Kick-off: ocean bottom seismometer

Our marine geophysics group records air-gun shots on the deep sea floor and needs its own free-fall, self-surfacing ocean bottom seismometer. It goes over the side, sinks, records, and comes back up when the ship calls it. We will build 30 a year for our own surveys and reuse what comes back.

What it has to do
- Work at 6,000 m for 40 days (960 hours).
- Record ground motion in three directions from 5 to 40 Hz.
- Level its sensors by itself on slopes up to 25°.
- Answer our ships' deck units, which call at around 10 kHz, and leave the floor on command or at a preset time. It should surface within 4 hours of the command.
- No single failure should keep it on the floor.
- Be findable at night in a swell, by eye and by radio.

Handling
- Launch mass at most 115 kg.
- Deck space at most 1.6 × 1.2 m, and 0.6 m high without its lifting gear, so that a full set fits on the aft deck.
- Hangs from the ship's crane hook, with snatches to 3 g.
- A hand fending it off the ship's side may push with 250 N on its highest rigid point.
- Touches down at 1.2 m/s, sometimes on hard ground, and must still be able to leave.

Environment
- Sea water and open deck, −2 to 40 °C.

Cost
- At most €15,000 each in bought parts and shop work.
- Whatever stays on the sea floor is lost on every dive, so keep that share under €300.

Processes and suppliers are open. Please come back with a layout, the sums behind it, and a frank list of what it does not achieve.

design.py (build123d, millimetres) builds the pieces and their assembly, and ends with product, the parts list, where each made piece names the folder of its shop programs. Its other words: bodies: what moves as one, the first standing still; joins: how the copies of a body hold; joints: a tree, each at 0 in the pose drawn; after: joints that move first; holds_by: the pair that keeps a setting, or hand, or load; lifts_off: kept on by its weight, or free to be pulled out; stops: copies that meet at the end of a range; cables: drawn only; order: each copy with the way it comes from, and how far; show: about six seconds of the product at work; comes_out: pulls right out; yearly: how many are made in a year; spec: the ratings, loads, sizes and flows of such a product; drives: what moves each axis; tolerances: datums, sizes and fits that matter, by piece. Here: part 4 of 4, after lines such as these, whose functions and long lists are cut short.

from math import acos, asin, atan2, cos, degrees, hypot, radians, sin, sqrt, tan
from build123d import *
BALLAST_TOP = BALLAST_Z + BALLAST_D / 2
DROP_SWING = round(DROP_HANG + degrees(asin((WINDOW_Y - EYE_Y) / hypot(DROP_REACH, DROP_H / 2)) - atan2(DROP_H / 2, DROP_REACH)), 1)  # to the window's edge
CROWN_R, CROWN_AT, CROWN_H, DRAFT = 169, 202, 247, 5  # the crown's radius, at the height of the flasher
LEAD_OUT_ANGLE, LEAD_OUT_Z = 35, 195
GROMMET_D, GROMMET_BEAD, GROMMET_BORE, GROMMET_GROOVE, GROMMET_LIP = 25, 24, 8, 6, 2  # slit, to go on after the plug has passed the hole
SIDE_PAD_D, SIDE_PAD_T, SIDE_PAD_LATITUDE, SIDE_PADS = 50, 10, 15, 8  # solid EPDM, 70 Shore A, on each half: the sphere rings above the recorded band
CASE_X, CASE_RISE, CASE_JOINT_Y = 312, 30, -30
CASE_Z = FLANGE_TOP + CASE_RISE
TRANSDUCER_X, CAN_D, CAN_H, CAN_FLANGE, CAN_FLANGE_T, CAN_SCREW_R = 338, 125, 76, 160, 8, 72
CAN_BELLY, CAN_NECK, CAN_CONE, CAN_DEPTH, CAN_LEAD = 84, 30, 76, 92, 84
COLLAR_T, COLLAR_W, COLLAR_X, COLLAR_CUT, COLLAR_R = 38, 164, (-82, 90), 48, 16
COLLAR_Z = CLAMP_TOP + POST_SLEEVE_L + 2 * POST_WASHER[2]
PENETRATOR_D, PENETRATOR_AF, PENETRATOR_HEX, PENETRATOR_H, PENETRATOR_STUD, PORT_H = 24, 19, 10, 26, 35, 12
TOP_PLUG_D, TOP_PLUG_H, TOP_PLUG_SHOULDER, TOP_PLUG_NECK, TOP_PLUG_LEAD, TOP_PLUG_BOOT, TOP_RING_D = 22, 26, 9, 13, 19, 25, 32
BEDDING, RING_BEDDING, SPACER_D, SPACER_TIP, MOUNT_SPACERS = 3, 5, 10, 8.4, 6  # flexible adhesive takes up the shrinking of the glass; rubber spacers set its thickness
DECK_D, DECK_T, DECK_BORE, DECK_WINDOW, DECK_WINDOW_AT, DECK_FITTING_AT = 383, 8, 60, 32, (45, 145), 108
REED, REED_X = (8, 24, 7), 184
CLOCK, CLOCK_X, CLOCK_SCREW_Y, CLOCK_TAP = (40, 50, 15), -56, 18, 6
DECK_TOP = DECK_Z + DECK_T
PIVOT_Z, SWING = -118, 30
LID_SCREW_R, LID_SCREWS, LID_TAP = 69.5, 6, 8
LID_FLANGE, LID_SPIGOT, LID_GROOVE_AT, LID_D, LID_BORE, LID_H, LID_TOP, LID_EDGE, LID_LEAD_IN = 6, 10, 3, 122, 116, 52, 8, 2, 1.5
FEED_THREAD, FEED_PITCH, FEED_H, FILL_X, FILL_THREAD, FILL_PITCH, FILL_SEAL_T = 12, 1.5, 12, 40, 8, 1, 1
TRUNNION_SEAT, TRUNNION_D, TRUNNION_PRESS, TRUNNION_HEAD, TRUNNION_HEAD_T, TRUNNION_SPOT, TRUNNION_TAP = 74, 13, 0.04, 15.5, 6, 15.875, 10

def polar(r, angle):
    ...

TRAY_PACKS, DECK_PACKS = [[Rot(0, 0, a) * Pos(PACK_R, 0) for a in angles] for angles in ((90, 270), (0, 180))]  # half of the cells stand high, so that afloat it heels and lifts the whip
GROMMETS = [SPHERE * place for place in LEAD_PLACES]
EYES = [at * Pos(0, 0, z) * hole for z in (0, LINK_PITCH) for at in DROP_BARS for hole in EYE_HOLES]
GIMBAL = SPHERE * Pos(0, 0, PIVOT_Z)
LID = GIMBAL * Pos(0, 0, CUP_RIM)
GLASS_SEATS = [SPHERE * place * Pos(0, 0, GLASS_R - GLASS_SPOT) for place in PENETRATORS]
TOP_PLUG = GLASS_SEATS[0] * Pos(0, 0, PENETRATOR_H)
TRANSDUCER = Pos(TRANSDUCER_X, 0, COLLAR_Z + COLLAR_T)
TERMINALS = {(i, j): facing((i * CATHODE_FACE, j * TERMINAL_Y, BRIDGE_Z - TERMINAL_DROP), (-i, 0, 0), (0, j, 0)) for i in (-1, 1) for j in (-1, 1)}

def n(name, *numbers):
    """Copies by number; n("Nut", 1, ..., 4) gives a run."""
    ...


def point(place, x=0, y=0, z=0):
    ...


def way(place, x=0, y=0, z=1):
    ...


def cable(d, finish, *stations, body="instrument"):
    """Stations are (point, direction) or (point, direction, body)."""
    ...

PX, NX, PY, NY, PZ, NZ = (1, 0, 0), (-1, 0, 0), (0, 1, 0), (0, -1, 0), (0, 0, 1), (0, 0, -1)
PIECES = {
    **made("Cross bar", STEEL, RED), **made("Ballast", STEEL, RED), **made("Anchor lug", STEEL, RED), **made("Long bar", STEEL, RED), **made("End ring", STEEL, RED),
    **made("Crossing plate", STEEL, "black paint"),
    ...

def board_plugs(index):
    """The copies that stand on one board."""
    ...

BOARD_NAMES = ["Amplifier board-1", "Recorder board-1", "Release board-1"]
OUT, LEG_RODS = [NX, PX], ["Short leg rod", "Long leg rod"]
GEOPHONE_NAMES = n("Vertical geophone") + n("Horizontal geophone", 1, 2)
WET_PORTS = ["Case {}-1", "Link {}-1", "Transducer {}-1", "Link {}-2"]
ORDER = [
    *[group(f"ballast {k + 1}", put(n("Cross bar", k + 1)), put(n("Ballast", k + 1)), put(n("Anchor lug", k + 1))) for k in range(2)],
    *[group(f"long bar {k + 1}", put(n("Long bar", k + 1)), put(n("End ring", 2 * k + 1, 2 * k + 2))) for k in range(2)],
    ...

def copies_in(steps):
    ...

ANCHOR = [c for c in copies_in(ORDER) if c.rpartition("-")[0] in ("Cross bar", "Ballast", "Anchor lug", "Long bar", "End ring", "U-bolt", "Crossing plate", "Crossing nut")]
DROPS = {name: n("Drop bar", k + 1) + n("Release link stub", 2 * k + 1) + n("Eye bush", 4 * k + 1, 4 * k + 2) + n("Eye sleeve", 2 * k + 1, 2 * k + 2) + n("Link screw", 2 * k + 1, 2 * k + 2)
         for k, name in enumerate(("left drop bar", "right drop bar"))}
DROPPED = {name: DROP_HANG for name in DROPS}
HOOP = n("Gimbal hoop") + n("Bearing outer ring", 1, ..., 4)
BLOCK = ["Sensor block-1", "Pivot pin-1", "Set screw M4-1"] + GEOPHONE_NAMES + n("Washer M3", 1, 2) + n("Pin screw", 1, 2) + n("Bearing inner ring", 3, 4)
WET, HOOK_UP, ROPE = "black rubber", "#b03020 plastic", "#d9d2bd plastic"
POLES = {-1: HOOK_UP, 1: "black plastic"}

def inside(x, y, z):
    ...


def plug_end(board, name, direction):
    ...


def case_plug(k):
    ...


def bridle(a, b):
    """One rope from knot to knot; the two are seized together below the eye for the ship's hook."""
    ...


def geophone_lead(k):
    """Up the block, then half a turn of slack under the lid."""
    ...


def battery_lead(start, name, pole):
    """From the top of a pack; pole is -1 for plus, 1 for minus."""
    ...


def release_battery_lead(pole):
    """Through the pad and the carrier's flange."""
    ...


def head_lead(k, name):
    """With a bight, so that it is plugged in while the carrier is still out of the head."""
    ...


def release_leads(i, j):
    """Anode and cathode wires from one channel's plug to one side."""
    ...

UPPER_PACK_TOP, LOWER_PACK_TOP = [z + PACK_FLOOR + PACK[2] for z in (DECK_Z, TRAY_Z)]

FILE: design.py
PACK_TERMINALS = {"J1": (-100, 45, UPPER_PACK_TOP), "J2": (-DECK_WINDOW_AT[0], DECK_WINDOW_AT[1], LOWER_PACK_TOP),
                  "J3": (DECK_WINDOW_AT[0], -DECK_WINDOW_AT[1], LOWER_PACK_TOP), "J4": (100, 45, UPPER_PACK_TOP)}
CABLES = [
    bridle(0, 2), bridle(1, 3),
    cable(6, WET, case_plug(2), ((CASE_X + 17, 178, CASE_Z + 42), PZ), ((TRANSDUCER_X, 140, COLLAR_Z + COLLAR_T - CAN_LEAD), NY), (point(TRANSDUCER, 0, CAN_NECK, -CAN_LEAD), NY)),
    cable(6, WET, case_plug(0), ((CASE_X - 34, 182, CASE_Z + 50), (-0.6, 0, 1)), (inside(*polar(225, LEAD_OUT_ANGLE), LEAD_OUT_Z - 20), (*polar(-1, LEAD_OUT_ANGLE), 0.7)),
          *[(point(GROMMETS[0], 0, 0, z), way(GROMMETS[0], 0, 0, -1)) for z in (0, -GROMMET_GROOVE)],
          *[(inside(*polar(132, a), 205), (*polar(-1, a + 90), 0)) for a in (15, -25, -70)], *[(point(GROMMETS[1], 0, 0, z), PZ) for z in (-GROMMET_GROOVE, 0)],
          (inside(-40, -105, CROWN_H + 26), (-0.55, 0.85, 0)), (point(TOP_PLUG, 0, TOP_PLUG_BOOT, TOP_PLUG_LEAD), PY)),
    *[wire for i, j in TERMINALS for wire in release_leads(i, j)],
    *[geophone_lead(k) for k in range(3)],
    cable(4, HOOK_UP, (point(LID, 0, 0, LID_H + FEED_H), PZ), (inside(0, 0, 0), PZ), (inside(-11, -30, 26), (-0.35, -1, 0)), plug_end(0, "J1", NZ)),
    cable(4, "grey plastic", plug_end(0, "J2", PZ), (inside(20, -5, 35), PY), plug_end(1, "J5", NZ)),
    *[battery_lead(start, name, pole) for name, start in PACK_TERMINALS.items() for pole in POLES],
    cable(3, "grey plastic", (inside(CLOCK_X, 0, DECK_TOP + CLOCK[2]), PZ), (inside(CLOCK_X + 4, 45, 30), (0.3, 1, 0)), plug_end(1, "J10", NZ)),
    cable(2, HOOK_UP, (inside(REED_X, REED[1] / 2, DECK_TOP + REED[2] / 2), PY), (inside(150, 82, DECK_TOP + 18), (-1, 0.2, 0.2)), (inside(66, 62, 16), (-1, -0.5, 0)), plug_end(1, "J7", NZ)),
    cable(4, "grey plastic", plug_end(1, "J6", PZ), (inside(30, 75, 70), (1, 0, 0.3)), (inside(95, 0, 85), NY), (inside(20, -75, 95), NX), (inside(-42, -10, 130), (-0.3, 0.3, 1)),
          (point(GLASS_SEATS[0], 0, 0, -PENETRATOR_STUD), way(GLASS_SEATS[0]))),  # long enough to set the upper half beside the lower
    *[release_battery_lead(pole) for pole in POLES],
    *[head_lead(k, name) for k, name in enumerate(("J5", "J4", "J2", "J3"))],  # sphere, rear links, transducer, front links
]

product = {
    "name": "Free-fall pop-up ocean bottom seismometer",
    "yearly": 30,
    "pieces": PIECES,
    "bodies": {"anchor": ANCHOR, "instrument": [c for c in copies_in(ORDER) if c not in sum(DROPS.values(), ANCHOR + HOOP + BLOCK)], **DROPS, "hoop": HOOP, "block": BLOCK},
    "joins": [
        *[[f"Ballast-{k}", f"{other}-{k}", "weld"] for k in (1, 2) for other in ("Cross bar", "Anchor lug")],  # MIG
        *[[f"End ring-{k + 1}", f"Long bar-{k // 2 + 1}", "weld"] for k in range(4)],  # MIG
        *[[f"Saddle-{k + 1}", f"Foot plate-{k // 2 + 1}", "weld"] for k in range(4)],  # TIG
        *[[rod, f"Foot plate-{k + 1}", "weld"] for k in range(2) for rod in n(LEG_RODS[k], 1, 2)],  # screwed in flush, then TIG from below
        *[[f"Trunnion-{k}", "Oil cup-1", "press"] for k in (1, 2)],  # 0.017 to 0.045 tight, with retaining compound against oil leaks
        *[[f"Bearing outer ring-{k}", "Gimbal hoop-1", "press"] for k in range(1, 5)],
        *[[name, "Sensor block-1", "glue"] for name in GEOPHONE_NAMES],  # potted in silicone
        ["Stop ring-1", "Oil cup-1", "glue"], ["Reed switch-1", "Deck-1", "glue"],
        ["Cup bedding-1", "Lower hemisphere-1", "glue"], ["Cup bedding-1", "Oil cup-1", "glue"], ["Ring bedding-1", "Lower hemisphere-1", "glue"], ["Ring bedding-1", "Mounting ring-1", "glue"],
        *[[spacer, "Oil cup-1", "glue"] for spacer in n("Cup spacer", 1, 2, 3)], *[[spacer, "Mounting ring-1", "glue"] for spacer in n("Ring spacer", 1, ..., MOUNT_SPACERS)],  # self-adhesive
        *[[seal, half, "glue"] for seal in ("Butyl strip-1", "Seam tape-1") for half in ("Upper hemisphere-1", "Lower hemisphere-1")],  # they only seal: the vacuum holds the halves, with 9 kN
        *[[pad, half, "glue"] for k, half in enumerate(("Upper hemisphere-1", "Lower hemisphere-1")) for pad in n("Crown pad", k + 1) + n("Side pad", SIDE_PADS * k + 1, ..., SIDE_PADS * (k + 1))],  # self-adhesive
        *[[f"Battery strap-{k}", other, "tie"] for k in range(1, 5) for other in (f"Battery pack-{k}", "Battery tray-1" if k <= len(TRAY_PACKS) else "Deck-1")],  # closed by hook and loop
        *[[rib, plate, "glue"] for rib in n("Long rib", 1, 2) + n("Cross rib", 1, 2) for plate in ("Deck-1", "Battery tray-1")],  # PVC solvent cement, in the tabs and half laps too
        *[[f"Band clamp-{k + 1}", other, "clamp"] for k in range(4) for other in (f"Cradle-{k // 2 + 1}", f"Band liner-{k + 1}")],
        *[[f"Band liner-{k + 1}", ("Flasher body-1", "Beacon-1")[k // 2], "glue"] for k in range(4)],  # self-adhesive
        *[[name.format("plug"), name.format("connector"), "press"] for name in WET_PORTS], ["Sphere plug-1", "Sphere connector-1", "press"],  # rubber sockets, pushed on and then locked; drawn without their interference
        *[[grommet, "Upper shell-1", "snap"] for grommet in n("Grommet", 1, 2)], *[[seat, "Carrier frame-1", "snap"] for seat in n("Bridle seat", 1, ..., 4)],
        ["Case clamp-1", "Case barrel-1", "clamp"], ["Case clamp-2", "Case head-1", "clamp"],
        *[[plug, name, "solder"] for k, name in enumerate(BOARD_NAMES) for plug in board_plugs(k)],  # the socket is soldered, the plug pushed into it
    ],
    "joints": [
        {"name": "release", "type": "slide", "on": "anchor", "moves": "instrument", "at": [0, 0, BALLAST_TOP], "axis": PZ, "range": [0, 700], "comes_out": True, "lifts_off": True,
         "after": DROPPED, "holds_by": ["Drop bar-2", "Anchor lug-2"]},  # once the bars have dropped it floats free to the surface, unguided
        *[{"name": name, "type": "hinge", "on": "instrument", "moves": name, "at": point(EYES[2 * k + 1]), "axis": OUT[k], "range": [0, DROP_SWING],
           "holds_by": n("Release link", 2 * k + 1) + n("Release link stub", 2 * k + 1)} for k, name in enumerate(DROPS)],  # either link may part: here the rear one on the left and the front one on the right
        {"name": "outer gimbal", "type": "hinge", "on": "instrument", "moves": "hoop", "at": point(GIMBAL), "axis": PX, "range": [-SWING, SWING], "holds_by": "load"},
        {"name": "inner gimbal", "type": "hinge", "on": "hoop", "moves": "block", "at": point(GIMBAL), "axis": PY, "range": [-SWING, SWING], "holds_by": "load"},
    ],
    "drives": [],  # gravity levels the gimbal, buoyancy lifts the instrument
    "stops": [{"joint": joint, "at": j * SWING, "between": ["Sensor block-1", "Stop ring-1"]} for joint in ("outer gimbal", "inner gimbal") for j in (-1, 1)]  # one ring stops both hinges, on a cone of 30 degrees
    + [{"joint": name, "at": at, "between": n("Drop bar", k + 1) + n(other, k + 1)} for k, name in enumerate(DROPS) for at, other in ((0, "Anchor lug"), (DROP_SWING, "Foot plate"))],
    "tolerances": {"Trunnion": {"features": [{"at": [(TRUNNION_D + TRUNNION_PRESS) / 2, 0, -TRUNNION_HEAD_T], "size": "js6"}]},
                   "Oil cup": {"features": [{"at": [i * LID_SCREW_R, 0, 0], "size": "H7"} for i in (-1, 1)]}},
    "cables": CABLES,
    "order": ORDER,
    "show": [{"move": {"outer gimbal": 25}, "seconds": 0.6}, {"move": {"outer gimbal": 0, "inner gimbal": -25}, "seconds": 0.6}, {"move": {"inner gimbal": 0}, "seconds": 0.6},
             {"move": DROPPED, "seconds": 0.5}, {"move": {"release": 700}, "seconds": 3}, {"light": True, "seconds": 1}],
    "spec": {
        "grams": 90000,
        "depth_m": 6000, "volts": 12, "use": "sea water, outdoor", "celsius": [-2, 40],
        "watts": 0.7, "run_hours": 960,  # 0.7 W while the card is written, about 0.2 W in the mean
        "loads": [*[{"on": "Transducer-1", "newtons": 250, "way": push} for push in (NX, PX, PY)],  # a hand that fends it off the ship's side
                  *[{"on": f"Tensioner-{k}", "newtons": 800, "way": NZ} for k in (1, 2)],  # the tension bolt's pull; the anchor's heavier side, snatched at 3 g on the crane, takes 515 N of it
                  {"on": "Tensioner-2", "newtons": 3000, "way": NZ},  # a landing at 1.2 m/s on the cross bars' tips, on hard ground
                  *[{"on": seat, "newtons": 750, "way": PZ} for seat in n("Bridle seat", 1, ..., 4)]],  # a quarter of the planning mass, at 3 g, is 660 N
    },
}
